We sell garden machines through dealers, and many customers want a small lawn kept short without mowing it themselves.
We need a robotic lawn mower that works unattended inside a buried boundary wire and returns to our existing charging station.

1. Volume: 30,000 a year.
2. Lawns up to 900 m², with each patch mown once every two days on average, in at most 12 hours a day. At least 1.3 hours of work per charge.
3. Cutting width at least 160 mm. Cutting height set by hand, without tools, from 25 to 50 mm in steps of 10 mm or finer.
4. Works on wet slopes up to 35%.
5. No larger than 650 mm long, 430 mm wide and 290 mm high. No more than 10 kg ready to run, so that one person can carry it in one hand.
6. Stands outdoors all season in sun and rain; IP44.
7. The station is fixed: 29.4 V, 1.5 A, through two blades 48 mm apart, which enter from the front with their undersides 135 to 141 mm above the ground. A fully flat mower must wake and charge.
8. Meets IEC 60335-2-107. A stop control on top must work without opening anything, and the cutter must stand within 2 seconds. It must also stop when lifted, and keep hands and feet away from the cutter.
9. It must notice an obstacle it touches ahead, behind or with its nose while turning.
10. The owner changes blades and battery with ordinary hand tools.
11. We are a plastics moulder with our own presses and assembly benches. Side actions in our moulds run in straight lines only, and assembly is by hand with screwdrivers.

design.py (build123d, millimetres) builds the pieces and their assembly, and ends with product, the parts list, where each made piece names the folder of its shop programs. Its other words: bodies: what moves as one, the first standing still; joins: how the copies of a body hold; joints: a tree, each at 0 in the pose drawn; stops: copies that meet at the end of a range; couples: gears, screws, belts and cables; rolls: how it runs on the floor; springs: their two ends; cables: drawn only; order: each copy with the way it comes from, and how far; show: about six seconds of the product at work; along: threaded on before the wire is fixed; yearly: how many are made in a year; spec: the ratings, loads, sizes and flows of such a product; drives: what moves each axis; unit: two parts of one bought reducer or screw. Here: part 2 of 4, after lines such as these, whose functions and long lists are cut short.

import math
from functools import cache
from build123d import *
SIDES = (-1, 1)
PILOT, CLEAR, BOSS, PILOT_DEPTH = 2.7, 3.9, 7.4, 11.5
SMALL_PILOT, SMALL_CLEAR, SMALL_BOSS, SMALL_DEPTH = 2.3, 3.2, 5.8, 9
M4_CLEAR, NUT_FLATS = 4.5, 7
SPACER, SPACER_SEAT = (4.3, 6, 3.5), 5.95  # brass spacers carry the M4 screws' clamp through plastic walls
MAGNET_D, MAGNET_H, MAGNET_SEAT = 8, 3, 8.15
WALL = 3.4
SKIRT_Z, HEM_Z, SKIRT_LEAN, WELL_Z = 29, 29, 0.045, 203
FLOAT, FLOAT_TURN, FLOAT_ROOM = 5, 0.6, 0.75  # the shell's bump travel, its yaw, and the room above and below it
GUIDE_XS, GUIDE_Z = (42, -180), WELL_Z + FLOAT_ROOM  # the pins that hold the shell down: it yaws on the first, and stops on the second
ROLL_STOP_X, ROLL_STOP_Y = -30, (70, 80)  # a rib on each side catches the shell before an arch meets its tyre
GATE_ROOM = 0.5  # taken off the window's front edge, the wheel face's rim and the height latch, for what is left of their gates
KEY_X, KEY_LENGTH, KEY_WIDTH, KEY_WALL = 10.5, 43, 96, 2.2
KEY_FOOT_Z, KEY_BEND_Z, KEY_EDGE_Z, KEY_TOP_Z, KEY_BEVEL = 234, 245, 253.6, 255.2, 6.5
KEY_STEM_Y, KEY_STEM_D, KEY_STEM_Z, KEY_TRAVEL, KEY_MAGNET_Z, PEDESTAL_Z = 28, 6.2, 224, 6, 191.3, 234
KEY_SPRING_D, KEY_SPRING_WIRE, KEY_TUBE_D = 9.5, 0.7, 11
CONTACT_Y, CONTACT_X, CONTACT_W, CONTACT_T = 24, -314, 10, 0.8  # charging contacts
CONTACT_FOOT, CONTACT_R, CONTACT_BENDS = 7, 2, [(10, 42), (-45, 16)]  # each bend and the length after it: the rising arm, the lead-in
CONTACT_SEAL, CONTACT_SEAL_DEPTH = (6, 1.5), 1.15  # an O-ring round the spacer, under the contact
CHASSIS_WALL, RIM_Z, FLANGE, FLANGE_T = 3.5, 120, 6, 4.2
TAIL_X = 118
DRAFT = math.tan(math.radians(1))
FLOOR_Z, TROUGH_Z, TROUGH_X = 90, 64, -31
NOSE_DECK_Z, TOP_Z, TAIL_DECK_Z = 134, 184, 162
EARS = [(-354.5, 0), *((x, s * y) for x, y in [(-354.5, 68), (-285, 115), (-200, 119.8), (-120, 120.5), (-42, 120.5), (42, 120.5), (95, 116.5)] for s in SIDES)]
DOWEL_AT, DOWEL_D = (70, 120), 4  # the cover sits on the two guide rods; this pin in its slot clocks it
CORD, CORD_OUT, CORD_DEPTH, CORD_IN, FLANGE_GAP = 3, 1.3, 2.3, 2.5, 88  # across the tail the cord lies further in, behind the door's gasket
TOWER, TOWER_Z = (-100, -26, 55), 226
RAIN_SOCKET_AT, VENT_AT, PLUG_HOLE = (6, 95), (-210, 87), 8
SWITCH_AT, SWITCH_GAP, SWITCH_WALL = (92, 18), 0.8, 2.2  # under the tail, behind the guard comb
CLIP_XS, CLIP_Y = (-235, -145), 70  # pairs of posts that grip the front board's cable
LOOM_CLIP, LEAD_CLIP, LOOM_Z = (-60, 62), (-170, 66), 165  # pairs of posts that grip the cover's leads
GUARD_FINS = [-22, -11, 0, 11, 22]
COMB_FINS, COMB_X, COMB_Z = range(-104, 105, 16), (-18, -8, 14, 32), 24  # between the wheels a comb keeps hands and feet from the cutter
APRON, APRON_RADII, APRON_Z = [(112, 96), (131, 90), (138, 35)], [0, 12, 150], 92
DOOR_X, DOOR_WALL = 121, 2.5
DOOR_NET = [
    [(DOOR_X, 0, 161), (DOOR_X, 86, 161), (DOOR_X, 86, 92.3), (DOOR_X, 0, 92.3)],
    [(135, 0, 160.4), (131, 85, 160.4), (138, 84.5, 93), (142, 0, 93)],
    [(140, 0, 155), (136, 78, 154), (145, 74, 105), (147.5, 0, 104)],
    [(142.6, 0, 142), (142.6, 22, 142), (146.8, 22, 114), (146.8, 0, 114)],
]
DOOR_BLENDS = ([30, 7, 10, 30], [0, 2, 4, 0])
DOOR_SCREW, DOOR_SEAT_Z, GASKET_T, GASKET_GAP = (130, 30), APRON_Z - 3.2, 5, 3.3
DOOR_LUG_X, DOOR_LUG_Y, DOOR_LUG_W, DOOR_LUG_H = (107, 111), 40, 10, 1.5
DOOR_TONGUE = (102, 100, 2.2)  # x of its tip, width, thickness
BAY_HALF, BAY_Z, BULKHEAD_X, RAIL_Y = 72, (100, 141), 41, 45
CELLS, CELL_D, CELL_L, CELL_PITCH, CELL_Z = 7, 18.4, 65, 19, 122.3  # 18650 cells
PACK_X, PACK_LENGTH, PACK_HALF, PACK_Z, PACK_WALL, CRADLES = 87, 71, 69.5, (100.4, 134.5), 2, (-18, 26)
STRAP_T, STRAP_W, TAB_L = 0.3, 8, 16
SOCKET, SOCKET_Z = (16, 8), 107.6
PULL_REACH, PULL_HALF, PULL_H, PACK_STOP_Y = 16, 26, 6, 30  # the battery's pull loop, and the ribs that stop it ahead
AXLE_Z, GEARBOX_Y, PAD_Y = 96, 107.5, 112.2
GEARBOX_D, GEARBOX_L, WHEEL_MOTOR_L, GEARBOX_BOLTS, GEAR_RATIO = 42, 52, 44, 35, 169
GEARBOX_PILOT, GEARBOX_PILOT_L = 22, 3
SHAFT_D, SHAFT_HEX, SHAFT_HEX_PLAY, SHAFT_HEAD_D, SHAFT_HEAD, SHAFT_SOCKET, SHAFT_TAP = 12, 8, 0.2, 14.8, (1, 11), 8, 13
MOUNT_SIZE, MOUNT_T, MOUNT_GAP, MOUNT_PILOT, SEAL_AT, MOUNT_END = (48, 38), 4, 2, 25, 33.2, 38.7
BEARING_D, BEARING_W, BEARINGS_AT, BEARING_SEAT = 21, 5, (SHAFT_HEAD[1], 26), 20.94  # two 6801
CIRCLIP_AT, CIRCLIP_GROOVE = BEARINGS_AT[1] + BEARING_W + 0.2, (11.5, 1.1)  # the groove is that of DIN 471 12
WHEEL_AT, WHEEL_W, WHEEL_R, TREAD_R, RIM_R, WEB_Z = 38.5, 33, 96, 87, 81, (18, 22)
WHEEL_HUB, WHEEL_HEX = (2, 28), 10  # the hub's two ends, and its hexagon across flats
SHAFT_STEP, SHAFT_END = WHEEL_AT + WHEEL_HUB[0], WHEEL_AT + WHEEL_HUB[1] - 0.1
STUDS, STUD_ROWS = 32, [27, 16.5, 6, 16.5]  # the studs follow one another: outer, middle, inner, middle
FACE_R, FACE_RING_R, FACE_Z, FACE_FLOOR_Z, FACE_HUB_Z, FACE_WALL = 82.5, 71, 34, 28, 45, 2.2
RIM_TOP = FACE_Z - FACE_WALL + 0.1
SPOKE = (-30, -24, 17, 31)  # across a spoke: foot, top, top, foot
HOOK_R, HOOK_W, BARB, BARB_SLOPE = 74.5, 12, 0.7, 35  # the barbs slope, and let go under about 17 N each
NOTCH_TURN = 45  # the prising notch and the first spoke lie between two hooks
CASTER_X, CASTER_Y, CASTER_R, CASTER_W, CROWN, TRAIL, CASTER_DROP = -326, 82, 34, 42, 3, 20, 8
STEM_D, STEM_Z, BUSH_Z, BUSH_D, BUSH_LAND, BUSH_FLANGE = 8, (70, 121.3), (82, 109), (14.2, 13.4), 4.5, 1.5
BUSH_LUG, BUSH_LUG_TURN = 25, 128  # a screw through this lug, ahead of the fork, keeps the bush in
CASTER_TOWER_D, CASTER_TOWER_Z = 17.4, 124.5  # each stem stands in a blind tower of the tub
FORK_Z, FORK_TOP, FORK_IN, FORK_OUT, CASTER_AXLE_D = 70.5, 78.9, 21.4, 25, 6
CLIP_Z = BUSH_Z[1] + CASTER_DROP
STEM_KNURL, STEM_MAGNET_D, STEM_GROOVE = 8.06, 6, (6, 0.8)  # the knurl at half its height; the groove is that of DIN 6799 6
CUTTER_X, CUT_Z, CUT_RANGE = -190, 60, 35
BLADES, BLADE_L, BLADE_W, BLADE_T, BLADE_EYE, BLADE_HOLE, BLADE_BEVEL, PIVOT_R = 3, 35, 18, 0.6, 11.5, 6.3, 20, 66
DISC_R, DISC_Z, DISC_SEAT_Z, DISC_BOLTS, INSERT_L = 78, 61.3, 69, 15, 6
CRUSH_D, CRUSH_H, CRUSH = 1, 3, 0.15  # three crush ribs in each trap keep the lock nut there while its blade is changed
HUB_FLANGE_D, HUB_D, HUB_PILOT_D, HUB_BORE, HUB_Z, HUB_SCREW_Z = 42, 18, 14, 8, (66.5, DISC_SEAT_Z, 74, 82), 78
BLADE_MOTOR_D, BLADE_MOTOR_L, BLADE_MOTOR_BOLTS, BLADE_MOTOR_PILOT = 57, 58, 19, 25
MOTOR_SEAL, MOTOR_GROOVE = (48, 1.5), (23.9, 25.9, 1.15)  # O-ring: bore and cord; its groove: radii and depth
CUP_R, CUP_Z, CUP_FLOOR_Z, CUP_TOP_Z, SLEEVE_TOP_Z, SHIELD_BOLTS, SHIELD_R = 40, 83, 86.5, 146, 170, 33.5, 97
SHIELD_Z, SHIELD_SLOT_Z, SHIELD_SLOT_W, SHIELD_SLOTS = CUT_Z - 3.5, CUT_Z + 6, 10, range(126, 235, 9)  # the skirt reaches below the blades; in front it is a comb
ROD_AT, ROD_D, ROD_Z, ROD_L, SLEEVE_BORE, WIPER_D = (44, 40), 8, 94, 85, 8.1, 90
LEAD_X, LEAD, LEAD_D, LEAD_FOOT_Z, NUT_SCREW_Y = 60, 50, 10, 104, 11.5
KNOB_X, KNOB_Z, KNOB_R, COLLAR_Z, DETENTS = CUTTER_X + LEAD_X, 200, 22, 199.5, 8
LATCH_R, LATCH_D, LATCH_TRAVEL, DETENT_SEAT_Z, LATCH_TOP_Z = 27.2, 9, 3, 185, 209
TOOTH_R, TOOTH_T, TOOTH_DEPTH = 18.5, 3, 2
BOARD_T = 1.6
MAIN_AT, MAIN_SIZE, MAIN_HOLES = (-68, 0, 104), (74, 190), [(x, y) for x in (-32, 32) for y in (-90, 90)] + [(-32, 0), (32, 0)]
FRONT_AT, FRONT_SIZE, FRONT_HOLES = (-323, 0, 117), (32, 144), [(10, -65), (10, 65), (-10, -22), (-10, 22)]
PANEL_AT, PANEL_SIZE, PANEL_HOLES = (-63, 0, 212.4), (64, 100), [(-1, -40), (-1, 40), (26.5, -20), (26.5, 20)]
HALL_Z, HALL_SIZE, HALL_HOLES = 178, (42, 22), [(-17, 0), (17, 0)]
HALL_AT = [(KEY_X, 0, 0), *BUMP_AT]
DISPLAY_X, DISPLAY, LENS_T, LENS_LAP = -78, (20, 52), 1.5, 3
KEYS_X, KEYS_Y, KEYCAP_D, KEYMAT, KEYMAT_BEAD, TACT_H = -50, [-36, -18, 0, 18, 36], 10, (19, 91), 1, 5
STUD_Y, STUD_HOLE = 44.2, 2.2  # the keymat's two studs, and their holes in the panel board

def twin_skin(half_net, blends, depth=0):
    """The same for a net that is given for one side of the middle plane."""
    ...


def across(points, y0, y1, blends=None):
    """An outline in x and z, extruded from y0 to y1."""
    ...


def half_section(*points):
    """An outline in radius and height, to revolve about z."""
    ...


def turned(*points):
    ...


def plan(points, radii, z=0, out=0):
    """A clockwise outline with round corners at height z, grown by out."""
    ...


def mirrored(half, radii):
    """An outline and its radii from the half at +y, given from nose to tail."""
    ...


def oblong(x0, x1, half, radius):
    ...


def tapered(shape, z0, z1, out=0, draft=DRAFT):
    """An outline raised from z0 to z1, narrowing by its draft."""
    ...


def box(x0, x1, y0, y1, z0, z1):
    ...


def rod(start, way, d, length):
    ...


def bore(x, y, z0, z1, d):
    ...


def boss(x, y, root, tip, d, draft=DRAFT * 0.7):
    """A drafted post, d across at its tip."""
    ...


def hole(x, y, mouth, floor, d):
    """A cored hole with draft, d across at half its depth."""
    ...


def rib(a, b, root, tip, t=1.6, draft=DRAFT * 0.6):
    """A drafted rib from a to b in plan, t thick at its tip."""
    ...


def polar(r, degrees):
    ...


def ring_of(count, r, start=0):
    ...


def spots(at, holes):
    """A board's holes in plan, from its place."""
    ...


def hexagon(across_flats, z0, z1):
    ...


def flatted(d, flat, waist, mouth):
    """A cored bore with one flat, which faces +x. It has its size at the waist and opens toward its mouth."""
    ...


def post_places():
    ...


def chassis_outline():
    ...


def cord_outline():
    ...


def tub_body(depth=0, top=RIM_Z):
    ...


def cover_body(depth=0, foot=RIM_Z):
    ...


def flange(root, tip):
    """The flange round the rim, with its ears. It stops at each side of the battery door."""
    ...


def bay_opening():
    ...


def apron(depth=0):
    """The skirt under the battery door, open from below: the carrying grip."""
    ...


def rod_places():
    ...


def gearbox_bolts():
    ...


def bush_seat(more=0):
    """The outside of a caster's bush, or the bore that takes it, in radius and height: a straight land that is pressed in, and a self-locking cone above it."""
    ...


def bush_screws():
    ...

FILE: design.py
def make_tub():
    floor, trough = FLOOR_Z + CHASSIS_WALL, TROUGH_Z + CHASSIS_WALL
    casters = [(CASTER_X, s * CASTER_Y) for s in SIDES]
    doors = [(DOOR_SCREW[0], s * DOOR_SCREW[1]) for s in SIDES]
    posts = [(*at, board[2]) for board, holes in ((MAIN_AT, MAIN_HOLES), (FRONT_AT, FRONT_HOLES)) for at in spots(board, holes)]
    seat = abs(gearbox_bolts()[0][0])
    ceiling = CASTER_TOWER_Z - 2.2
    socket = turned((0, BUSH_Z[0]), (BUSH_D[0] / 2 + 0.4, BUSH_Z[0]), (BUSH_D[0] / 2, BUSH_Z[0] + 0.6), *bush_seat()[1:], (BUSH_D[1] / 2 - 0.15, ceiling), (0, ceiling))
    tooth = across(list(zip(COMB_X, (TROUGH_Z + 1, COMB_Z, COMB_Z, TROUGH_Z + 1))), -110, 110, [0, 6, 6, 0])
    inside = [boss(CUTTER_X, 0, floor - 1, floor + 7, WIPER_D + 5.4), boss(KNOB_X, 0, floor - 1, LEAD_FOOT_Z, 11),
              *(boss(x, y, floor - 1, CUP_TOP_Z - CUT_RANGE, ROD_D + 5) for x, y in rod_places()),
              *(rib((x, y), (x + dx, y * dy), floor - 1, BUSH_Z[1], 2) for x, y in casters for dx, dy in ((0, 1.26), (-20, 0.85))),
              *(boss(x, y, floor - 1, z, SMALL_BOSS) for x, y, z in posts),
              *(boss(x, CLIP_Y + s * 3.3, floor - 1, floor + 14, 3) for x in CLIP_XS for s in SIDES),
              *(rib((CUTTER_X + polar(46, a)[0], polar(46, a)[1]), (CUTTER_X + polar(r, a)[0], polar(r, a)[1]), floor - 1, floor + 6) for a, r in [(70, 130), (110, 130), (150, 140), (180, 165), (210, 140), (250, 130), (290, 130)]),
              *(rib((x, -115), (x, 115), floor - 1, floor + 6) for x in (-290, -112)),
              rib((BULKHEAD_X, -115), (BULKHEAD_X, 115), trough - 1, RIM_Z - 2, 2.2),
              *(rib((BULKHEAD_X, s * RAIL_Y), (TAIL_X, s * RAIL_Y), trough - 1, PACK_Z[0]) for s in SIDES),
              *(rib((BULKHEAD_X, s * (PACK_HALF + 0.7)), (TAIL_X - 12, s * (PACK_HALF + 1.8)), trough - 1, RIM_Z - 6) for s in SIDES),  # they close in on the battery as it nears its plug
              *(rib((BULKHEAD_X, s * PACK_STOP_Y), (PACK_X - PACK_LENGTH / 2 - 0.05, s * PACK_STOP_Y), trough - 1, RIM_Z - 3, 2) for s in SIDES),
              *(rib((TAIL_X - 4.2, s * (BAY_HALF + 2)), (TAIL_X - 4.2, s * 104), trough - 1, RIM_Z + 1) for s in SIDES),  # it backs the cord's groove
              *(rib((-26, s * y), (BULKHEAD_X, s * y), trough - 1, AXLE_Z - 12) - rod((0, -110, AXLE_Z), (0, 1, 0), GEARBOX_D + 0.6, 220) for s in SIDES for y in (30, 70)),
              *(box(x - 4, x + 4, s * GEARBOX_Y, s * PAD_Y, trough, AXLE_Z + 18) for s in SIDES for x in (-seat, seat))]
    with BuildPart() as tub:
        add([tub_body(), flange(RIM_Z - FLANGE_T, RIM_Z), apron() - apron(CHASSIS_WALL)])
        add([*(boss(x, y, RIM_Z - 1, RIM_Z - PILOT_DEPTH - 2, BOSS) for x, y in EARS),
             *(boss(x, y, FLOOR_Z + 1, BUSH_Z[0], BUSH_D[0] + 5) for x, y in casters), *(boss(x, y, floor - 1, BUSH_Z[0], SMALL_BOSS) for x, y in bush_screws()),
             *(rib((COMB_X[0], y), (COMB_X[-1], y), TROUGH_Z + 2, COMB_Z - 1, 1.8) & tooth for y in COMB_FINS),
             *(across([(-25, AXLE_Z - 20), (-25, RIM_Z - 2), (25, RIM_Z - 2), (25, AXLE_Z - 20)], s * (GEARBOX_Y + 2), s * PAD_Y, [3, 0, 0, 3]) for s in SIDES),
             *(rib((-312, y), (CUTTER_X - SHIELD_R - 4, y), FLOOR_Z + 1, 48, 1.8) - across([(-320, FLOOR_Z), (-299, 46), (-320, 46)], -30, 30) for y in GUARD_FINS)])
        add(tub_body(CHASSIS_WALL, RIM_Z + 2).cut(*inside), mode=Mode.SUBTRACT)
        add([boss(x, y, floor - 1, CASTER_TOWER_Z, CASTER_TOWER_D, DRAFT) for x, y in casters])
        groove = tapered(cord_outline(), RIM_Z - CORD_DEPTH, RIM_Z + 1, CORD_OUT + 1.9, 0) - tapered(cord_outline(), RIM_Z - 3, RIM_Z + 2, CORD_OUT - 1.9, 0)
        add([groove, bay_opening(),
             bore(CUTTER_X, 0, FLOOR_Z - 1, floor, 2 * CUP_R + 3), bore(CUTTER_X, 0, floor, floor + 8, WIPER_D),
             box(BULKHEAD_X - 3, BULKHEAD_X + 3, -SOCKET[0] / 2, SOCKET[0] / 2, SOCKET_Z - SOCKET[1] / 2, SOCKET_Z + SOCKET[1] / 2),
             box(SWITCH_AT[0] - 9.6, SWITCH_AT[0] + 9.6, SWITCH_AT[1] - 6.45, SWITCH_AT[1] + 6.45, TROUGH_Z - 1, trough + 1),
             Pos(*SWITCH_AT) * tapered(oblong(-13, 13, 8.5, 2), trough + 1, TROUGH_Z + SWITCH_WALL),
             hole(KNOB_X, 0, LEAD_FOOT_Z, floor + 1, 6.25),
             *(bore(x, y, ROD_Z, CUP_TOP_Z, ROD_D - 0.06) for x, y in rod_places()),
             *(Pos(x, y) * socket for x, y in casters), *(hole(x, y, BUSH_Z[0], BUSH_Z[0] + SMALL_DEPTH, SMALL_PILOT) for x, y in bush_screws()),
             *(hole(x, y, z, floor + 1, SMALL_PILOT - 0.1 * (z > MAIN_AT[2])) for x, y, z in posts),
             *(hole(x, y, RIM_Z, RIM_Z - PILOT_DEPTH, PILOT) for x, y in EARS),
             Pos(*DOWEL_AT) * Rot(0, 0, 30) * tapered(oblong(-3.1, 3.1, DOWEL_D / 2 + 0.25, 2), RIM_Z, RIM_Z - 5),
             *(bore(x, y, APRON_Z - 5, z, d) for x, y in doors for z, d in ((APRON_Z, SMALL_CLEAR), (DOOR_SEAT_Z, 6.6))),
             *(rod((x, s * (GEARBOX_Y - 1), AXLE_Z + z), (0, s, 0), d, 7) for s in SIDES for x, z, d in [(0, 0, MOUNT_PILOT + 0.2), *((*at, M4_CLEAR) for at in gearbox_bolts())])], mode=Mode.SUBTRACT)
    return tub.part


def hall_place(x, y, turn):
    """A Hall board hangs under the cover with its parts downward."""
    return Pos(x, y, HALL_Z) * Rot(0, 0, turn) * Rot(180, 0, 0)


def hall_screws():
    return [tuple((hall_place(*at) * Pos(*hole)).position)[:2] for at in HALL_AT for hole in HALL_HOLES]


def make_cover():
    roof, panel, stop = TOP_Z - CHASSIS_WALL, PANEL_AT[2] + BOARD_T, WELL_Z - WALL - FLOAT_ROOM
    contacts = [(CONTACT_X, s * CONTACT_Y) for s in SIDES]
    latch = (KNOB_X, -LATCH_R)
    clips = [(LOOM_CLIP[0] + s * 7, LOOM_CLIP[1]) for s in SIDES] + [(LEAD_CLIP[0], LEAD_CLIP[1] + s * 4.5) for s in SIDES]
    inside = [*(boss(x, y, TOP_Z, SLEEVE_TOP_Z, ROD_D + 5) for x, y in rod_places()),
              *(boss(x, y, TOP_Z, HALL_Z, SMALL_BOSS) for x, y in hall_screws()),
              *(boss(x, y, TOP_Z, LOOM_Z - 7, 3) for x, y in clips),
              *(boss(x, y, TOWER_Z, panel, SMALL_BOSS) for x, y in spots(PANEL_AT, PANEL_HOLES)),
              *(boss(x, y, z, z - PILOT_DEPTH - 2, BOSS) for x, y, z in post_places()),
              *(rib((64, s * 30), (TAIL_X - 12, s * 30), TAIL_DECK_Z, PACK_Z[1] + 0.3) for s in SIDES),
              *(rib((x, -115), (x, 115), TOP_Z, roof - 9, 2) for x in (-195, -112, -14)),
              *(rib((-245, s * 76), (-14, s * 76), TOP_Z, roof - 9, 2) for s in SIDES)]
    with BuildPart() as cover:
        add([cover_body(), flange(RIM_Z, RIM_Z + CHASSIS_WALL), boss(*DOWEL_AT, RIM_Z + 1, RIM_Z - 3, DOWEL_D)])
        add(tapered(chassis_outline(), RIM_Z, TAIL_DECK_Z) & box(TAIL_X - 6, TAIL_X, -FLANGE_GAP, FLANGE_GAP, BAY_Z[1], TAIL_DECK_Z))  # a square edge backs the door's gasket
        add([*(boss(x, 0, TOP_Z - 1, GUIDE_Z, BOSS) for x in GUIDE_XS), *(rib((x, -12), (x, 12), TOP_Z - 1, stop, 2) for x in GUIDE_XS),
             *(rib(*((ROLL_STOP_X, s * y) for y in ROLL_STOP_Y), TOP_Z - 1, stop, 2) for s in SIDES),
             *(boss(x, y, TOP_Z - 1, HALL_Z + SMALL_DEPTH + 2, SMALL_BOSS) for x, y in hall_screws()),
             *(Pos(0, s * DOOR_LUG_Y) * tapered(oblong(*DOOR_LUG_X, DOOR_LUG_W / 2, 0), TAIL_DECK_Z, TAIL_DECK_Z + DOOR_LUG_H) for s in SIDES),
             rib((KNOB_X + KNOB_R + 1, 0), (TOWER[0] + 1, 0), TOP_Z - 1, KNOB_Z + 3, 1.2),  # the index for the knob's ticks
             boss(KNOB_X, 0, TOP_Z - 1, COLLAR_Z, 14.6), boss(*latch, TOP_Z - 1, COLLAR_Z, LATCH_D + 4.6), rib(latch, (KNOB_X, 2.5 - TOOTH_R), TOP_Z - 1, COLLAR_Z, TOOTH_T + 4.6),
             *(rib((x - 6, y + s * (CONTACT_W / 2 + 1.1)), (x + 6, y + s * (CONTACT_W / 2 + 1.1)), NOSE_DECK_Z - 1, NOSE_DECK_Z + 2) for x, y in contacts for s in SIDES)])
        add(cover_body(CHASSIS_WALL, RIM_Z - 2).cut(*inside), mode=Mode.SUBTRACT)
        display = oblong(DISPLAY_X - DISPLAY[0] / 2, DISPLAY_X + DISPLAY[0] / 2, DISPLAY[1] / 2, 1)
        add([bay_opening(), tapered(display, TOWER_Z - 4, TOWER_Z, 0, 0), tapered(display, TOWER_Z - LENS_T - 0.05, TOWER_Z + 1, LENS_LAP + 0.2, 0),
             *(hole(x, 0, mouth, floor, d) for x in GUIDE_XS for mouth, floor, d in ((GUIDE_Z, GUIDE_Z - 13, PILOT), (roof - 1, GUIDE_Z - 15, 3.6))),
             hole(KNOB_X, 0, roof - 1, COLLAR_Z, 8.4), bore(KNOB_X, 0, COLLAR_Z - 2.6, COLLAR_Z, 11.3),
             hole(*latch, COLLAR_Z, DETENT_SEAT_Z, LATCH_D + 0.3), rib(latch, (KNOB_X, 0.3 - TOOTH_R), COLLAR_Z + 1, DETENT_SEAT_Z, TOOTH_T + 0.1),
             *(bore(KEYS_X, y, TOWER_Z - 4, TOWER_Z, KEYCAP_D + 0.6) for y in KEYS_Y),
             *(hole(x, y, SLEEVE_TOP_Z, roof, ROD_D + 0.5) for x, y in rod_places()),
             *(hole(x, y, HALL_Z, HALL_Z + SMALL_DEPTH, SMALL_PILOT) for x, y in hall_screws()),
             *(hole(x, y, panel, panel + SMALL_DEPTH, SMALL_PILOT) for x, y in spots(PANEL_AT, PANEL_HOLES)),
             *(hole(x, y, z, z - PILOT_DEPTH, PILOT) for x, y, z in post_places()),
             *(bore(x, y, RIM_Z, RIM_Z + CHASSIS_WALL, CLEAR + 0.3) for x, y in EARS),
             *(bore(x, y, NOSE_DECK_Z - depth, NOSE_DECK_Z, d) for x, y in contacts for depth, d in ((4, SPACER_SEAT), (CONTACT_SEAL_DEPTH, CONTACT_SEAL[0] + 2 * CONTACT_SEAL[1] + 0.7))),
             *(bore(x, y, roof - 1, TOP_Z, PLUG_HOLE) for x, y in (RAIN_SOCKET_AT, VENT_AT))], mode=Mode.SUBTRACT)
    return cover.part


def make_rim_seal():
    """Silicone cord, as it lies in the tub's groove. Its ends run on to the battery bay's mouth, and the door's gasket presses on 10.5 mm of each."""
    height = RIM_Z - CORD_DEPTH + CORD / 2
    with BuildPart() as seal:
        path = plan(*cord_outline(), height, CORD_OUT).outer_wire()
        sweep(Face(Wire.make_circle(CORD / 2, Plane(origin=path @ 0, z_dir=path % 0))), path)
        add(box(100, 140, -BAY_HALF - 1.5, BAY_HALF + 1.5, 100, 130), mode=Mode.SUBTRACT)
    return seal.part


def make_keymat():
    """The origin lies on the panel board, under the middle key. A bead round its edge seals against the tower's roof."""
    height = TOWER_Z - CHASSIS_WALL - PANEL_AT[2] - BOARD_T
    frame = oblong(-KEYMAT[0] / 2, KEYMAT[0] / 2, KEYMAT[1] / 2, 3)
    with BuildPart() as mat:
        add(tapered(frame, 0, height))
        add(tapered(frame, -1, height - 1.2, -2.5), mode=Mode.SUBTRACT)
        add(tapered(frame, height, height + KEYMAT_BEAD, -DRAFT * height, 0.7) - tapered(frame, height, height + KEYMAT_BEAD, -2.5, -0.7))
        add([boss(0, s * STUD_Y, 1, -3, STUD_HOLE - 0.2) for s in SIDES])
        with Locations(*((0, y) for y in KEYS_Y)):
            add(turned((0, TACT_H + 0.3), (1.8, TACT_H + 0.3), (2, height - 0.5), (KEYCAP_D / 2, height - 0.5), (KEYCAP_D / 2 - 0.1, height + 4), (KEYCAP_D / 2 - 1, height + 4.8), (0, height + 4.8)))
    return mat.part


def make_display_lens():
    with BuildPart() as lens:
        with BuildSketch():
            RectangleRounded(DISPLAY[0] + 2 * LENS_LAP, DISPLAY[1] + 2 * LENS_LAP, 1 + LENS_LAP)
        extrude(amount=LENS_T)
    return lens.part


def make_charging_contact():
    """The origin lies under its screw. The arm stands clear of the deck and gives 1.8 N a mm; the station's blade rides up its lead-in, 135 to 141 above the floor."""
    t, half, at = CONTACT_T, CONTACT_W / 2, Pos(-CONTACT_FOOT, 0)
    section = Face(Wire.make_polygon([(0, -half, 0), (0, half, 0), (0, half, t), (0, -half, t)]))
    with BuildPart() as contact:
        add(box(-CONTACT_FOOT, CONTACT_FOOT, -half, half, 0, t))
        for angle, length in CONTACT_BENDS:
            centre = CONTACT_R + t if angle > 0 else -CONTACT_R
            add(at * Solid.revolve(section, abs(angle), Axis((0, 0, centre), (0, angle, 0))))
            at = at * Pos(0, 0, centre) * Rot(0, angle, 0) * Pos(-length, 0, -centre)
            add(at * box(0, length, -half, half, 0, t))
        Hole(M4_CLEAR / 2, 2)
    return contact.part


def board(size, holes, radius=3):
    with BuildPart() as laminate:
        with BuildSketch():
            RectangleRounded(*size, radius)
            with Locations(*holes):
                Circle(SMALL_CLEAR / 2, mode=Mode.SUBTRACT)
        extrude(amount=BOARD_T)
    return laminate.part


def make_main_board():
    return board(MAIN_SIZE, MAIN_HOLES)


def make_front_board():
    return board(FRONT_SIZE, FRONT_HOLES)


def make_panel_board():
    with BuildPart() as panel:
        add(board(PANEL_SIZE, PANEL_HOLES, 5))
        with Locations(*((KEYS_X - PANEL_AT[0], s * STUD_Y, BOARD_T) for s in SIDES)):
            Hole(STUD_HOLE / 2, BOARD_T)
    return panel.part


def make_hall_board():
    return board(HALL_SIZE, HALL_HOLES)


# ---------------------------------------------------------------- battery

def door_body(depth=0):
    foot = [(DOOR_X - 4, y + 0.1 * bool(y), z + math.copysign(0.1, z - RIM_Z)) for _, y, z in DOOR_NET[0]]
    return twin_skin([foot, *DOOR_NET[1:]], DOOR_BLENDS, depth)


def door_eyes():
    return [Pos(0, s * DOOR_LUG_Y) * box(DOOR_LUG_X[0], DOOR_LUG_X[1] + 0.6, -DOOR_LUG_W / 2 - 0.4, DOOR_LUG_W / 2 + 0.4, TAIL_DECK_Z - 0.5, TAIL_DECK_Z + 5) for s in SIDES]


def make_battery_door():
    """Its tongue hooks over two lugs on the cover; two screws from below hold its foot."""
    (x, y), (tip, width, t), deck = DOOR_SCREW, DOOR_TONGUE, TAIL_DECK_Z
    section = across([(tip, deck + 0.25), (tip, deck + t - 0.2), (DOOR_X + 0.5, deck + t), (DOOR_X + 6, deck - 1.8), (DOOR_X - 0.2, deck - 1.8), (DOOR_X - 0.2, deck + 0.05)], -60, 60)
    tongue = [section & rib((-170, 0), (-150, 0), DOOR_X + 0.5, end, width).rotate(Axis.Y, 90) for end in (tip, 2 * DOOR_X + 1 - tip)]
    blocks = [rib((-APRON_Z - 8.5, s * y), (-APRON_Z - 1.5, s * y), 160, x - 3.5, 5.2).rotate(Axis.Y, 90) for s in SIDES]
    props = [rib((-130, s * RAIL_Y), (-106, s * RAIL_Y), 160, PACK_X + PACK_LENGTH / 2 + 0.3).rotate(Axis.Y, 90) for s in SIDES]
    rim = [(TAIL_X + GASKET_GAP - DRAFT * abs(z - RIM_Z), z) for z in (80, RIM_Z, 170)]
    with BuildPart() as door:
        add(door_body())
        add([door_body(DOOR_WALL).cut(*blocks, *props), across([*rim, (100, 170), (100, 80)], -100, 100)], mode=Mode.SUBTRACT)
        add([*tongue, *(boss(x, s * y, APRON_Z + 2, APRON_Z - 0.25, 6) for s in SIDES)])
        add([*door_eyes(), *(hole(x, s * y, APRON_Z - 0.25, APRON_Z + 7, SMALL_PILOT) for s in SIDES)], mode=Mode.SUBTRACT)
    return door.part


GASKET_OUT, GASKET_IN = (FLANGE_GAP * 2 - 1, TAIL_DECK_Z - APRON_Z - 0.8, 6), (2 * BAY_HALF + 10, 54, 4)  # width, height, corner radius
GASKET_Z = (TAIL_DECK_Z + APRON_Z) / 2 - 0.2


def make_door_gasket():
    with BuildPart() as gasket:
        with BuildSketch():
            RectangleRounded(*GASKET_OUT)
            RectangleRounded(*GASKET_IN, mode=Mode.SUBTRACT)
        extrude(amount=GASKET_T)
    return gasket.part


CELL_YS = [CELL_PITCH * (k - (CELLS - 1) / 2) for k in range(CELLS)]
PACK = oblong(PACK_X - PACK_LENGTH / 2, PACK_X + PACK_LENGTH / 2, PACK_HALF, 3)


def pack_half(end):
    """Half of the battery case, from the cells' middle plane to its floor or roof, with its cradles."""
    way = math.copysign(1, end - CELL_Z)
    with BuildPart() as half:
        add(tapered(PACK, CELL_Z, end))
        fillet(half.faces().sort_by(Axis.Z)[-1 if way > 0 else 0].edges(), 2.4)
        cradles = [rib((PACK_X + x, y - 7.3), (PACK_X + x, y + 7.3), end, CELL_Z + way * 4.5, 1.2) for x in CRADLES for y in CELL_YS if y or x > 0 or way > 0]
        add(tapered(PACK, CELL_Z, end - way * PACK_WALL, -PACK_WALL).cut(*cradles), mode=Mode.SUBTRACT)
        add([rod((PACK_X - CELL_L / 2, y, CELL_Z), (1, 0, 0), CELL_D + 0.1, CELL_L) for y in CELL_YS], mode=Mode.SUBTRACT)
    return half.part


def make_battery_case():
    front, rear = PACK_X - PACK_LENGTH / 2, PACK_X + PACK_LENGTH / 2
    loop = lambda start: mirrored([(start, PULL_HALF), (rear + PULL_REACH, PULL_HALF)], [0, 7])
    with BuildPart() as case:
        add(pack_half(PACK_Z[0]))
        add(tapered(loop(rear - 1), CELL_Z - 0.3, CELL_Z - PULL_H) - tapered(loop(rear - 6), CELL_Z, CELL_Z - PULL_H - 1, -2.6, -DRAFT))
        add(tapered(PACK, CELL_Z - 1, CELL_Z + 1.2, -1.05, 0) - tapered(PACK, CELL_Z - 2, CELL_Z + 2, -PACK_WALL, 0))  # the tongue that sets the lid for welding
        add(box(front - 1, front + 4, -SOCKET[0] / 2, SOCKET[0] / 2, SOCKET_Z - SOCKET[1] / 2, SOCKET_Z + SOCKET[1] / 2), mode=Mode.SUBTRACT)
    return case.part


def make_battery_lid():
    with BuildPart() as lid:
        add(pack_half(PACK_Z[1]))
        add(tapered(PACK, CELL_Z - 1, CELL_Z + 1.3, -0.95, 0), mode=Mode.SUBTRACT)
    return lid.part


def strap(length):
    with BuildPart() as strip:
        with BuildSketch():
            RectangleRounded(length, STRAP_W, 1.5)
        extrude(amount=STRAP_T)
    return strip.part


def make_cell_strap():
    return strap(CELL_PITCH + STRAP_W)


def make_cell_tab():
    return strap(TAB_L)


# ---------------------------------------------------------------- wheels and casters

def make_motor_mount():
    """The housing of the wheel's two bearings and its seal; it centres the gearbox by its pilot. z counts outward from the gearbox's face."""
    pad, register = PAD_Y - GEARBOX_Y, GEARBOX_PILOT / 2 + 0.03
    foot, pilot, seat, (inner, outer) = pad + MOUNT_GAP, MOUNT_PILOT / 2, BEARING_SEAT / 2, BEARINGS_AT
    with BuildPart() as mount:
        add(tapered(oblong(-MOUNT_SIZE[0] / 2, MOUNT_SIZE[0] / 2, MOUNT_SIZE[1] / 2, 5), foot, foot + MOUNT_T))
        revolve(half_section((0, 1), (pilot - 0.4, 1), (pilot, 1.4), (pilot, foot + 1), (13.6, foot + 1), (13.25, MOUNT_END), (0, MOUNT_END)), Axis.Z)
        add([bore(x, y, pad, foot + 1, 7) for x, y in gearbox_bolts()])
        add([rib((s * 12, 0), (s * 22.5, 0), foot + 1, MOUNT_END - 6, 2) - across([(s * 13, MOUNT_END - 5), (s * 24, MOUNT_END - 5), (s * 24, foot + 2)], -3, 3) for s in SIDES])
        revolve(half_section((0, 1), (register + 0.3, 1), (register, 1.3), (register, GEARBOX_PILOT_L + 0.5), (seat + 0.4, GEARBOX_PILOT_L + 1), (seat + 0.2, inner - 0.5), (seat, inner), (seat, inner + BEARING_W),
                             (9.4, inner + BEARING_W), (9.3, (inner + BEARING_W + outer) / 2), (9.4, outer), (seat, outer), (seat, outer + BEARING_W + 0.5), (10.96, SEAL_AT), (11.03, MOUNT_END - 0.5), (11.3, MOUNT_END),
                             (0, MOUNT_END)), Axis.Z, mode=Mode.SUBTRACT)
        add([bore(x, y, 0, foot + MOUNT_T, M4_CLEAR) for x, y in gearbox_bolts()], mode=Mode.SUBTRACT)
    return mount.part


def make_wheel_axle():
    """A headed axle: a hexagon socket for the gearbox, a groove for the circlip, a hexagon and an M6 thread for the wheel, whose washer seats on its end."""
    (start, neck), r, corner, (groove, width) = SHAFT_HEAD, SHAFT_D / 2, WHEEL_HEX / math.sqrt(3) + 0.03, CIRCLIP_GROOVE
    with BuildPart() as axle:
        revolve(half_section((0, start), (SHAFT_HEAD_D / 2 - 0.5, start), (SHAFT_HEAD_D / 2, start + 0.5), (SHAFT_HEAD_D / 2, neck), (r, neck),
                             (r, CIRCLIP_AT), (groove / 2, CIRCLIP_AT), (groove / 2, CIRCLIP_AT + width), (r, CIRCLIP_AT + width), (r, SHAFT_STEP - 0.8), (corner, SHAFT_STEP),
                             (corner, SHAFT_END - 1), (corner - 1, SHAFT_END), (3, SHAFT_END), (3, SHAFT_END - SHAFT_TAP), (2.5, SHAFT_END - SHAFT_TAP), (2.5, SHAFT_END - SHAFT_TAP - 3), (0, SHAFT_END - SHAFT_TAP - 4.5)), Axis.Z)
        add([hexagon(SHAFT_HEX + SHAFT_HEX_PLAY, start, start + SHAFT_SOCKET), bore(0, 0, SHAFT_STEP, SHAFT_END, SHAFT_HEAD_D) - hexagon(WHEEL_HEX, SHAFT_STEP, SHAFT_END)], mode=Mode.SUBTRACT)
    return axle.part


MOUNT_GASKET, MOUNT_GASKET_T, MOUNT_GASKET_HOLE = (MOUNT_SIZE[0], MOUNT_SIZE[1] + 1, 3), 2.5, 7.4


def make_mount_gasket():
    with BuildPart() as gasket:
        with BuildSketch():
            RectangleRounded(*MOUNT_GASKET)
            Circle(MOUNT_PILOT / 2 + 0.2, mode=Mode.SUBTRACT)
            with PolarLocations(GEARBOX_BOLTS / 2 - 3, 4, 45):
                SlotCenterToCenter(6, MOUNT_GASKET_HOLE, mode=Mode.SUBTRACT)
        extrude(amount=MOUNT_GASKET_T)
    return gasket.part


def make_drive_wheel():
    """z counts outward from its inner side."""
    (low, high), (foot, top) = WEB_Z, WHEEL_HUB
    with BuildPart() as wheel:
        revolve(half_section((0, foot), (8.8, foot), (9.1, low), (RIM_R - 4, low), (RIM_R - 3.7, 0), (RIM_R - 0.4, 0), (RIM_R, low + 1), (RIM_R - 0.2, RIM_TOP),
                             (RIM_R - 3.7, RIM_TOP), (RIM_R - 4, high), (9.1, high), (9, top), (0, top)), Axis.Z)
        add([rib(polar(8, a), polar(RIM_R - 2, a), low + 1, foot + 1, 2.2) for a in range(15, 360, 30)])
        add(turned((43.7, low + 1), (46.3, low + 1), (46.1, foot + 2), (43.9, foot + 2)))
        add(hexagon(WHEEL_HEX + 0.12, foot, top), mode=Mode.SUBTRACT)
        with PolarLocations(0, 4):
            add(box(HOOK_R - 3.5, HOOK_R + 0.1, -HOOK_W / 2 - 0.3, HOOK_W / 2 + 0.3, low - 1, high + 1), mode=Mode.SUBTRACT)
    return wheel.part


def stud_places():
    return [(22.5 + 360 * k / STUDS, STUD_ROWS[k % len(STUD_ROWS)]) for k in range(STUDS)]


def make_tyre():
    with BuildPart() as stud:
        with BuildSketch(Plane.YZ.offset(TREAD_R - 1.5)):
            RectangleRounded(11.8, 10.4, 2.5)
        with BuildSketch(Plane.YZ.offset(WHEEL_R - 0.05)):
            RectangleRounded(6.8, 8.4, 2)
        loft()
    with BuildPart() as tyre:
        revolve(half_section((RIM_R - 0.4, 0), (TREAD_R - 1, 0), (TREAD_R - 0.3, 0.7), (TREAD_R, WHEEL_W / 2), (TREAD_R - 0.3, WHEEL_W - 0.7), (TREAD_R - 1, WHEEL_W),
                             (FACE_R + 0.3, WHEEL_W), (FACE_R + 0.3, RIM_TOP), (RIM_R - 0.2, RIM_TOP), (RIM_R, WEB_Z[0] + 1)), Axis.Z)
        add([Rot(0, 0, turn) * Pos(0, 0, z) * stud.part for turn, z in stud_places()])
    return tyre.part


def face_body(depth=0):
    """Ring, sunken field, hub and three spokes of the wheel face, solid down past the wheel's web."""
    d, low = depth, WEB_Z[1] - 8 - depth
    dish = turned((0, low), (FACE_R - d, low), (FACE_R - d, FACE_Z - 1 - d * 0.6), (FACE_R - 1.2 - d * 0.6, FACE_Z - d), (FACE_RING_R + d * 0.4, FACE_Z - d), (65 + d * 0.4, FACE_FLOOR_Z - d),
                  (36 - d, FACE_FLOOR_Z - d), (35 - d, 40 - d * 0.4), (29 - d * 0.4, FACE_HUB_Z - 0.6 - d), (21, FACE_HUB_Z - d), (20.5, FACE_HUB_Z - 0.4 - d), (0, FACE_HUB_Z - d))
    section = lambda x, top: Wire.make_polygon([(x, y, z) for y, z in [(SPOKE[0] + d, FACE_FLOOR_Z - 1 - d), (SPOKE[0] + 0.4 + d, FACE_FLOOR_Z + 2 - d * 0.6), (SPOKE[1] + d * 0.4, top - d), (SPOKE[2] - d * 0.3, top - d),
                                                                       (SPOKE[3] - 0.4 - d, FACE_FLOOR_Z + 2 - d * 0.7), (SPOKE[3] - d, FACE_FLOOR_Z - 1 - d)]])
    spoke = Solid.make_loft([section(14, 41.5), section(FACE_RING_R + 1 + d, 32.6)], ruled=True) & bore(0, 0, 0, 50, 2 * FACE_RING_R + 2 + 2 * d)
    return dish.fuse(*(Rot(0, 0, NOTCH_TURN + a) * spoke for a in (0, 120, 240)))


def notch_undercut():
    """The wedge of room under the notch's edge, for a screwdriver's tip."""
    return Rot(0, 0, NOTCH_TURN) * across([(FACE_R - 6.5, RIM_TOP - 1), (FACE_R - 6.5, RIM_TOP), (FACE_R - 3, RIM_TOP + 1.1), (FACE_R - 3, RIM_TOP - 1)], -3, 3)


BARB_Z = WEB_Z[0] + 0.1 - (BARB + 0.1) / math.tan(math.radians(BARB_SLOPE))


def make_wheel_face():
    crest = HOOK_R + BARB + 0.1
    hook = across([(HOOK_R - 2, FACE_Z - 1), (HOOK_R, FACE_Z - 1), (HOOK_R, WEB_Z[0] + 0.1), (crest, BARB_Z), (crest, BARB_Z - 0.5), (HOOK_R - 0.6, BARB_Z - 3.3), (HOOK_R - 1.6, BARB_Z - 3.3)], -HOOK_W / 2, HOOK_W / 2)
    with BuildPart() as face:
        add(face_body())
        add([face_body(FACE_WALL), turned((FACE_RING_R + 6, 0), (90, 0), (90, RIM_TOP), (FACE_RING_R + 6, RIM_TOP))], mode=Mode.SUBTRACT)
        with PolarLocations(0, 4):
            add(hook)
        add([Rot(0, 0, NOTCH_TURN) * box(FACE_R - 3, FACE_R + 1, -3, 3, RIM_TOP - 1, FACE_Z + 1), notch_undercut()], mode=Mode.SUBTRACT)  # the notch for prising it off
        add(turned((0, FACE_HUB_Z - 0.7), (1.5, FACE_HUB_Z), (1.5, FACE_HUB_Z + 1), (0, FACE_HUB_Z + 1)), mode=Mode.SUBTRACT)  # the dimple in the hub
        add(box(-20, 20, FACE_R - GATE_ROOM, FACE_R + 1, RIM_TOP - 1, FACE_Z + 1), mode=Mode.SUBTRACT)
    return face.part


def make_caster_wheel():
    """It turns about z."""
    half, edge = CASTER_W / 2, CASTER_R - CROWN
    with BuildPart() as wheel:
        with BuildSketch(Plane.XZ):
            with BuildLine():
                ThreePointArc((edge, 1 - half), (CASTER_R, 0), (edge, half - 1))
                Polyline((edge, half - 1), (edge - 1.2, half - 1), (edge - 1.5, 1.8), (6, 1.8), (5.7, half), (CASTER_AXLE_D / 2 + 0.33, half), (CASTER_AXLE_D / 2 + 0.1, 0),
                         (CASTER_AXLE_D / 2 + 0.33, -half), (5.7, -half), (6, -1.8), (edge - 1.5, -1.8), (edge - 1.2, 1 - half), (edge, 1 - half))
            make_face()
        revolve(axis=Axis.Z)
        add([rib(polar(5, a), polar(edge - 0.5, a), 0, s * (half - 3), 1.8) for a in range(0, 360, 60) for s in SIDES])
    return wheel.part


def make_caster_fork():
    """It swivels about z; the wheel trails toward +x."""
    side = [(-11, FORK_Z), (-10.6, FORK_Z + 3.5), (TRAIL + 10.6, FORK_Z + 3.5), (TRAIL + 11, FORK_Z), (TRAIL + 8, CASTER_R - 8), (TRAIL - 4, CASTER_R - 8)]
    with BuildPart() as fork:
        extrude(Plane.XZ.offset(-30) * plan(side, [0, 2, 2, 0, 6, 8]), 60, dir=(0, -1, 0))
        front = [(-FORK_OUT, 20), (-FORK_OUT - 0.5, FORK_Z), (1 - FORK_OUT, FORK_Z + 3.5), (FORK_OUT - 1, FORK_Z + 3.5), (FORK_OUT + 0.5, FORK_Z), (FORK_OUT, 20),
                 (FORK_IN + 0.15, 20), (FORK_IN - 0.35, FORK_Z), (0.35 - FORK_IN, FORK_Z), (-FORK_IN - 0.15, 20)]
        extrude(Plane.YZ.offset(-20) * plan(front, [0, 0, 0, 0, 0, 0, 0, 2, 2, 0]), 60, dir=(1, 0, 0), mode=Mode.INTERSECT)
        add([boss(0, 0, FORK_Z + 1, FORK_TOP, STEM_D + 7), boss(0, 0, FORK_Z + 1, STEM_Z[0], STEM_D + 7)])
        add([rib(polar(6, a), polar(19, a), FORK_Z + 1, FORK_TOP - 2, 2) for a in (-90, 0, 90)])
        add([bore(0, 0, STEM_Z[0], FORK_TOP, STEM_D), rod((TRAIL, -30, CASTER_R), (0, 1, 0), CASTER_AXLE_D + 0.15, 60)], mode=Mode.SUBTRACT)
    return fork.part

def make_caster_stem():
    """Knurled where it is pressed into the fork; a groove for the clip, and a pocket for the lift magnet."""
    low, high = STEM_Z
    r, k, m = STEM_D / 2 - 0.02, STEM_KNURL / 2, STEM_MAGNET_D / 2 + 0.05
    with BuildPart() as stem:
        revolve(half_section((0, low), (k - 0.5, low), (k, low + 0.5), (k, FORK_TOP - 1), (r, FORK_TOP - 0.9), (r, CLIP_Z), (STEM_GROOVE[0] / 2, CLIP_Z), (STEM_GROOVE[0] / 2, CLIP_Z + STEM_GROOVE[1]), (r, CLIP_Z + STEM_GROOVE[1]),
                             (r, high - 0.3), (r - 0.3, high), (m, high), (m, high - MAGNET_H), (0, high - MAGNET_H)), Axis.Z)
    return stem.part


AXLE_HEAD, AXLE_GROOVE, AXLE_TIP = FORK_OUT + 0.25, FORK_OUT + 0.5, FORK_OUT + 3.5


def make_caster_axle():
    r = CASTER_AXLE_D / 2
    with BuildPart() as axle:
        revolve(half_section((0, -AXLE_TIP), (r - 0.5, -AXLE_TIP), (r, 0.5 - AXLE_TIP), (r, -AXLE_GROOVE - 0.8), (2.5, -AXLE_GROOVE - 0.8), (2.5, -AXLE_GROOVE), (r, -AXLE_GROOVE),
                             (r, AXLE_HEAD), (5, AXLE_HEAD), (5, AXLE_HEAD + 1.5), (4.5, AXLE_HEAD + 2), (0, AXLE_HEAD + 2)), Axis.Z)
    return axle.part


def make_caster_bush():
    """It goes on the stem ahead of the clip, and is pressed into the tub with the whole caster. The bore is narrowest at its mouth, and the stem bears at both ends."""
    (low, high), r, (*seat, (narrow, _)) = BUSH_Z, STEM_D / 2 + 0.08, bush_seat(0.05)
    flange = BUSH_D[0] / 2 + 2
    with BuildPart() as bush:
        revolve(half_section((r + 0.4, low - BUSH_FLANGE), (flange - 0.05, low - BUSH_FLANGE), (flange, low - BUSH_FLANGE / 2), (flange - 0.05, low), *seat, (narrow, high - 0.8), (narrow - 0.4, high), (r + DRAFT * 0.55 * (high - low + 1), high), (r, low - BUSH_FLANGE + 0.4)), Axis.Z)
        with BuildSketch(Plane.XY.offset(low - BUSH_FLANGE)):
            add(plan(*mirrored([(2, flange - 0.8), (BUSH_LUG + 4, 3.6)], [0, 3])))
            Circle(r + 1.5, mode=Mode.SUBTRACT)
            with Locations((BUSH_LUG, 0)):
                Circle(SMALL_CLEAR / 2, mode=Mode.SUBTRACT)
        extrude(amount=BUSH_FLANGE, dir=(0, 0, 1))
    return bush.part


# ---------------------------------------------------------------- cutter: x and y count from its axis

def make_motor_cup():
    top = CUP_TOP_Z + 3
    rods = [(ROD_AT[0], s * ROD_AT[1]) for s in SIDES]
    nut = [(LEAD_X, s * NUT_SCREW_Y) for s in SIDES]
    with BuildPart() as cup:
        with BuildSketch(Plane.XY.offset(CUP_TOP_Z)):
            Circle(CUP_R + 3)
            add(plan(*mirrored([(5, 41), (51, 51), (LEAD_X + 17, 14)], [0, 9, 12])))
        extrude(amount=3, dir=(0, 0, 1))
        revolve(half_section((0, CUP_Z), (CUP_R - 1.3, CUP_Z), (CUP_R - 0.3, CUP_Z + 1.5), (CUP_R + 0.3, CUP_TOP_Z), (0, CUP_TOP_Z)), Axis.Z)
        add([*(boss(x, y, top - 1, SLEEVE_TOP_Z, ROD_D + 5) for x, y in rods), *(boss(x, y, top - 1, top - 10, SMALL_BOSS) for x, y in nut),
             *(rib(polar(CUP_R - 1, s * 42), polar(54.5, s * 42), top - 1, top + 12, 2) for s in SIDES)])
        room = turned((0, CUP_FLOOR_Z), (CUP_R - 3, CUP_FLOOR_Z), (CUP_R - 2.2, top + 15), (0, top + 15))
        add(room.cut(*(boss(x, y, CUP_Z, CUP_Z + PILOT_DEPTH + 2, BOSS + 0.4) for x, y in ring_of(4, SHIELD_BOLTS))), mode=Mode.SUBTRACT)
        add(Pos(0, 0, CUP_FLOOR_Z - MOTOR_GROOVE[2]) * tube(2 * MOTOR_GROOVE[0], 2 * MOTOR_GROOVE[1], 2), mode=Mode.SUBTRACT)
        add([bore(0, 0, CUP_Z, CUP_FLOOR_Z, BLADE_MOTOR_PILOT + 0.2), bore(LEAD_X, 0, CUP_TOP_Z, top, LEAD_D + 2),
             *(bore(x, y, CUP_Z, CUP_FLOOR_Z, SPACER_SEAT) for x, y in ring_of(4, BLADE_MOTOR_BOLTS, 45)),
             *(hole(x, y, CUP_Z, CUP_Z + PILOT_DEPTH, PILOT) for x, y in ring_of(4, SHIELD_BOLTS)),
             # one sleeve guides over its whole length; the other is a slot, which only keeps the cup from turning
             bore(*rods[0], CUP_TOP_Z, SLEEVE_TOP_Z, SLEEVE_BORE), Pos(*rods[1]) * tapered(oblong(-ROD_D / 2 - 0.1, ROD_D / 2 + 0.1, ROD_D / 2 + 0.7, 3.9), CUP_TOP_Z, SLEEVE_TOP_Z, draft=-DRAFT * 0.6),
             *(hole(x, y, top, top - 8, SMALL_PILOT) for x, y in nut)], mode=Mode.SUBTRACT)
    return cup.part


def make_blade_shield():
    with BuildPart() as shield:
        with BuildSketch(Plane.XZ):
            add(plan([(25, CUP_Z), (SHIELD_R - 14, CUP_Z), (SHIELD_R - 0.2, CUP_Z - 11), (SHIELD_R, SHIELD_SLOT_Z + 0.5), (SHIELD_R - 0.15, SHIELD_Z), (SHIELD_R - 2.65, SHIELD_Z), (SHIELD_R - 3, CUP_Z - 12.2),
                      (SHIELD_R - 15, CUP_Z - 2.5), (25, CUP_Z - 2.5)], [0, 10, 6, 0, 0, 0, 3.5, 7.5, 0]))
        revolve(axis=Axis.Z)
        add([rib(polar(SHIELD_R - 5, a), polar(SHIELD_R + 2, a), SHIELD_Z - 1, SHIELD_SLOT_Z, SHIELD_SLOT_W - 1, 3 * DRAFT) for a in SHIELD_SLOTS], mode=Mode.SUBTRACT)
        add(turned((CUP_R, CUP_Z - 1), (CUP_R + 2.2, CUP_Z - 1), (CUP_R + 2, CUP_Z + 3), (CUP_R + 0.2, CUP_Z + 3)))
        add([rib(polar(CUP_R + 1.2, a), polar(SHIELD_R - 19, a), CUP_Z - 1, CUP_Z + 2.8, 1.5) for a in range(0, 360, 30)])
        with Locations(*((x, y, CUP_Z) for x, y in ring_of(4, SHIELD_BOLTS))):
            Hole(CLEAR / 2, 3)
    return shield.part


def make_cutting_disc():
    seat, rim = DISC_SEAT_Z, DISC_Z + 3
    pivots = ring_of(BLADES, PIVOT_R)
    with BuildPart() as disc:
        revolve(half_section((HUB_PILOT_D / 2 + 0.1, seat), (27, seat), (39, rim), (DISC_R - 2.4, rim), (DISC_R - 2.2, rim + 3), (DISC_R, rim + 3), (DISC_R - 0.1, DISC_Z + 1), (DISC_R - 1, DISC_Z),
                             (38.4, DISC_Z), (26.4, seat - 3), (HUB_PILOT_D / 2 + 0.1, seat - 3)), Axis.Z)
        add([boss(x, y, rim - 1, DISC_Z + INSERT_L + 4, 11.4) for x, y in pivots])
        add([rib(polar(34, a), polar(DISC_R - 1.2, a), rim - 0.5, rim + 2.6, 1.8) for a in range(0, 360, 60)])
        add([Rot(0, 0, 360 * k / BLADES) * Pos(PIVOT_R, 0) * hexagon(NUT_FLATS + 0.1, DISC_Z + INSERT_L, DISC_Z + INSERT_L + 5) for k in range(BLADES)], mode=Mode.SUBTRACT)  # traps for the blade screws' lock nuts
        add([boss(x + u, y + v, DISC_Z + INSERT_L, DISC_Z + INSERT_L + CRUSH_H, CRUSH_D) for x, y in pivots for u, v in ring_of(3, (NUT_FLATS + CRUSH_D) / 2 - CRUSH, 90)])
        add([*(bore(x, y, DISC_Z, DISC_Z + INSERT_L, 5) for x, y in pivots), *(bore(x, y, seat - 4, seat, M4_CLEAR) for x, y in ring_of(3, DISC_BOLTS, 60))], mode=Mode.SUBTRACT)
    return disc.part


def make_disc_hub():
    low, seat, back, top = HUB_Z
    with BuildPart() as hub:
        revolve(half_section((HUB_BORE / 2, low), (HUB_PILOT_D / 2 - 0.4, low), (HUB_PILOT_D / 2, low + 0.4), (HUB_PILOT_D / 2, seat), (HUB_FLANGE_D / 2, seat), (HUB_FLANGE_D / 2, back),
                             (HUB_D / 2, back), (HUB_D / 2, top - 0.4), (HUB_D / 2 - 0.4, top), (HUB_BORE / 2, top)), Axis.Z)
        with Locations(*((x, y, back) for x, y in ring_of(3, DISC_BOLTS, 60))):
            Hole(2, back - seat)  # M4
        add(rod((0, 0, HUB_SCREW_Z), (1, 0, 0), 5, HUB_D), mode=Mode.SUBTRACT)  # M5, for the set screw on the shaft's flat
    return hub.part


def make_blade():
    """The origin lies under its pivot; both long edges are ground."""
    run = BLADE_T / math.tan(math.radians(BLADE_BEVEL))
    with BuildPart() as blade:
        with BuildSketch(Plane.YZ.offset(-BLADE_EYE)):
            Polygon((-BLADE_W / 2, 0), (BLADE_W / 2, 0), (BLADE_W / 2 - run, BLADE_T), (run - BLADE_W / 2, BLADE_T), align=None)
        extrude(amount=BLADE_L)
        Hole(BLADE_HOLE / 2, 1)
    return blade.part


SHOULDER_D, SHOULDER_L, BLADE_SCREW_L, BLADE_HEAD_D, BLADE_HEAD_H, BLADE_SOCKET = 6, DISC_Z - CUT_Z, 12.5, 10, 2.8, (3, 2)
NECK_D, NECK_L = 3.1, 1.1


def make_blade_screw():
    """An M4 shoulder screw; the origin lies under its head, and the shank points to -z."""
    tip = -SHOULDER_L - BLADE_SCREW_L
    with BuildPart() as screw:
        revolve(half_section((0, BLADE_HEAD_H), (BLADE_HEAD_D / 2 - 0.8, BLADE_HEAD_H), (BLADE_HEAD_D / 2, BLADE_HEAD_H - 0.8), (BLADE_HEAD_D / 2, 0), (SHOULDER_D / 2, 0), (SHOULDER_D / 2, -SHOULDER_L),
                             (NECK_D / 2, -SHOULDER_L), (NECK_D / 2, -SHOULDER_L - NECK_L), (2, -SHOULDER_L - NECK_L), (2, tip), (0, tip)), Axis.Z)
        with BuildSketch(Plane.XY.offset(BLADE_HEAD_H)):
            RegularPolygon(BLADE_SOCKET[0] / 2, 6, major_radius=False)
        extrude(amount=-BLADE_SOCKET[1], mode=Mode.SUBTRACT)
    return screw.part


KNOB_WAIST_Z, KNOB_GRIP_Z, KNOB_STEP = KNOB_Z + TOOTH_DEPTH + 0.2, KNOB_Z + 16, 360 * CUT_RANGE / LEAD / (DETENTS - 1)


def make_height_knob():
    """A tick above, and below a square notch for the latch, for each 5 mm of height."""
    waist, top = KNOB_WAIST_Z, KNOB_Z + 3.6
    with BuildPart() as knob:
        revolve(half_section((0, KNOB_Z), (KNOB_R - 0.05, KNOB_Z), (KNOB_R, waist), (KNOB_R - 0.05, top - 0.6), (KNOB_R - 0.7, top), (7, top), (6.8, KNOB_GRIP_Z), (0, KNOB_GRIP_Z)), Axis.Z)
        add([rib(polar(5.5, a), polar(KNOB_R - 6, a), top - 1, KNOB_GRIP_Z - 0.5, 3) for a in (0, 120, 240)])
        add([flatted(8.02, 3.01, waist, mouth) for mouth in (KNOB_Z, KNOB_GRIP_Z)], mode=Mode.SUBTRACT)
        for k in range(DETENTS):
            turn = Rot(0, 0, -k * KNOB_STEP)
            add(turn * rib((0, 0.5 - TOOTH_R), (0, -KNOB_R - 1), KNOB_Z - 1, KNOB_Z + TOOTH_DEPTH, TOOTH_T + 0.3), mode=Mode.SUBTRACT)
            add(turn * box(KNOB_R - (5 if k % 2 == 0 else 3.5), KNOB_R - 1.2, -0.5, 0.5, top - 0.5, top), mode=Mode.SUBTRACT)
    return knob.part


LATCH_Z, LATCH_ROOF_Z = DETENT_SEAT_Z + LATCH_TRAVEL, LATCH_TOP_Z - 2
LATCH_WAIST_Z = LATCH_Z + 6


def make_height_latch():
    """A sprung button beside the knob. Its tooth stands in a notch of the dial, and leaves it while the button is held down."""
    waist, r, flat = LATCH_WAIST_Z, LATCH_D / 2, LATCH_D / 2 - GATE_ROOM
    with BuildPart() as latch:
        revolve(half_section((0, LATCH_Z), (r - 0.4, LATCH_Z), (r - 0.05, LATCH_Z + 0.5), (r, waist), (r - 0.15, LATCH_TOP_Z - 0.6), (r - 0.75, LATCH_TOP_Z), (0, LATCH_TOP_Z)), Axis.Z)
        add([rib((0, r - 1), (0, LATCH_R - TOOTH_R - 0.1), waist, tip, TOOTH_T - 2 * DRAFT * 0.6 * abs(tip - waist)) for tip in (LATCH_Z + 1, KNOB_Z + TOOTH_DEPTH)])
        add(boss(0, 0, LATCH_Z, LATCH_ROOF_Z, DETENT_SPRING_D + 0.2, DRAFT * 0.6), mode=Mode.SUBTRACT)
        add(Rot(0, 0, -90) * across([(flat - 0.08, LATCH_Z), (flat, waist), (flat - 0.18, LATCH_TOP_Z), (r + 1, LATCH_TOP_Z), (r + 1, LATCH_Z)], -r, r), mode=Mode.SUBTRACT)  # a flat for its gate
    return latch.part


def coil(outer, wire, length):
    with BuildPart() as spring:
        revolve(half_section((outer / 2 - wire, 0), (outer / 2, 0), (outer / 2, length), (outer / 2 - wire, length)), Axis.Z)
    return spring.part


KEY_SPRING_L = KEY_TOP_Z - KEY_WALL - PEDESTAL_Z
DETENT_SPRING_D, DETENT_SPRING_WIRE = 5.4, 0.6
DETENT_SPRING_L = LATCH_ROOF_Z - DETENT_SEAT_Z


def make_key_spring():
    return coil(KEY_SPRING_D, KEY_SPRING_WIRE, KEY_SPRING_L)


def make_detent_spring():
    return coil(DETENT_SPRING_D, DETENT_SPRING_WIRE, DETENT_SPRING_L)


# ---------------------------------------------------------------- bought units

def make_wheel_gearbox():
    """Three planetary stages in a steel ring; z counts outward from its face."""
    r, pilot, recess = GEARBOX_D / 2, GEARBOX_PILOT / 2, SHAFT_HEAD_D / 2 + 0.6
    with BuildPart() as gearbox:
        revolve(half_section((SHAFT_D / 2 + 0.05, 0), (recess, 0), (recess, GEARBOX_PILOT_L), (pilot - 0.4, GEARBOX_PILOT_L), (pilot, GEARBOX_PILOT_L - 0.4), (pilot, 0),
                             (r - 0.5, 0), (r, -0.5), (r, -GEARBOX_L), (2.2, -GEARBOX_L), (2.2, 4 - GEARBOX_L), (r - 4, 4 - GEARBOX_L), (r - 4, -13), (SHAFT_D / 2 + 0.05, -13)), Axis.Z)
        with Locations(*gearbox_bolts()):
            Hole(2, 10)
    return gearbox.part


def make_gearbox_output():
    """The gearbox's carriers and its hexagon output."""
    r, tip = GEARBOX_D / 2 - 4.5, SHAFT_HEAD[0] + SHAFT_SOCKET - 0.6
    with BuildPart() as output:
        revolve(half_section((0, 14 - GEARBOX_L), (2.5, 14 - GEARBOX_L), (2.5, 4.2 - GEARBOX_L), (r, 4.2 - GEARBOX_L), (r, -13.1), (SHAFT_D / 2, -13.1), (SHAFT_D / 2, 0.5), (0, 0.5)), Axis.Z)
        add(hexagon(SHAFT_HEX, 0, tip) & turned((0, 0), (4.8, 0), (4.8, tip - 1.2), (3.6, tip), (0, tip)))
    return output.part


def make_wheel_motor():
    r, back = GEARBOX_D / 2, -GEARBOX_L - WHEEL_MOTOR_L
    with BuildPart() as motor:
        revolve(half_section((2.05, -GEARBOX_L), (r, -GEARBOX_L), (r, back + 1), (r - 1, back), (0, back), (0, back + 2), (2.05, back + 2), (2.05, back + 9), (10.5, back + 9), (10.5, -GEARBOX_L - 7), (2.05, -GEARBOX_L - 7)), Axis.Z)
    return motor.part


def make_wheel_rotor():
    back = -GEARBOX_L - WHEEL_MOTOR_L
    with BuildPart() as rotor:
        revolve(half_section((0, back + 2.1), (2, back + 2.1), (2, back + 9.5), (10, back + 9.5), (10, -GEARBOX_L - 7.5), (2, -GEARBOX_L - 7.5), (2, 13.5 - GEARBOX_L), (0, 13.5 - GEARBOX_L)), Axis.Z)
    return rotor.part


def make_blade_motor():
    """The origin lies on its face, and the shaft points to -z."""
    r, top = BLADE_MOTOR_D / 2, BLADE_MOTOR_L
    with BuildPart() as motor:
        revolve(half_section((5.05, -2), (BLADE_MOTOR_PILOT / 2, -2), (BLADE_MOTOR_PILOT / 2, 0), (r, 0), (r, top - 2), (r - 2, top), (0, top), (0, top - 3), (4.05, top - 3), (4.05, top - 12),
                             (14, top - 12), (14, 11), (5.05, 11)), Axis.Z)
        add([bore(x, y, 0, 9, 4) for x, y in ring_of(4, BLADE_MOTOR_BOLTS, 45)], mode=Mode.SUBTRACT)
    return motor.part


def make_blade_rotor():
    top, shoulder, tip = BLADE_MOTOR_L, HUB_Z[3] - CUP_FLOOR_Z, HUB_Z[0] + 0.5 - CUP_FLOOR_Z
    with BuildPart() as rotor:
        revolve(half_section((2, tip), (3.6, tip), (3.99, tip + 0.4), (3.99, shoulder), (5, shoulder), (5, 11.1), (13.5, 11.1), (13.5, top - 12.1), (4, top - 12.1), (4, top - 3.1), (0, top - 3.1), (0, tip + 11), (2, tip + 11)), Axis.Z)
        add(box(3.5, 5, -5, 5, tip, shoulder - 0.5), mode=Mode.SUBTRACT)
    return rotor.part
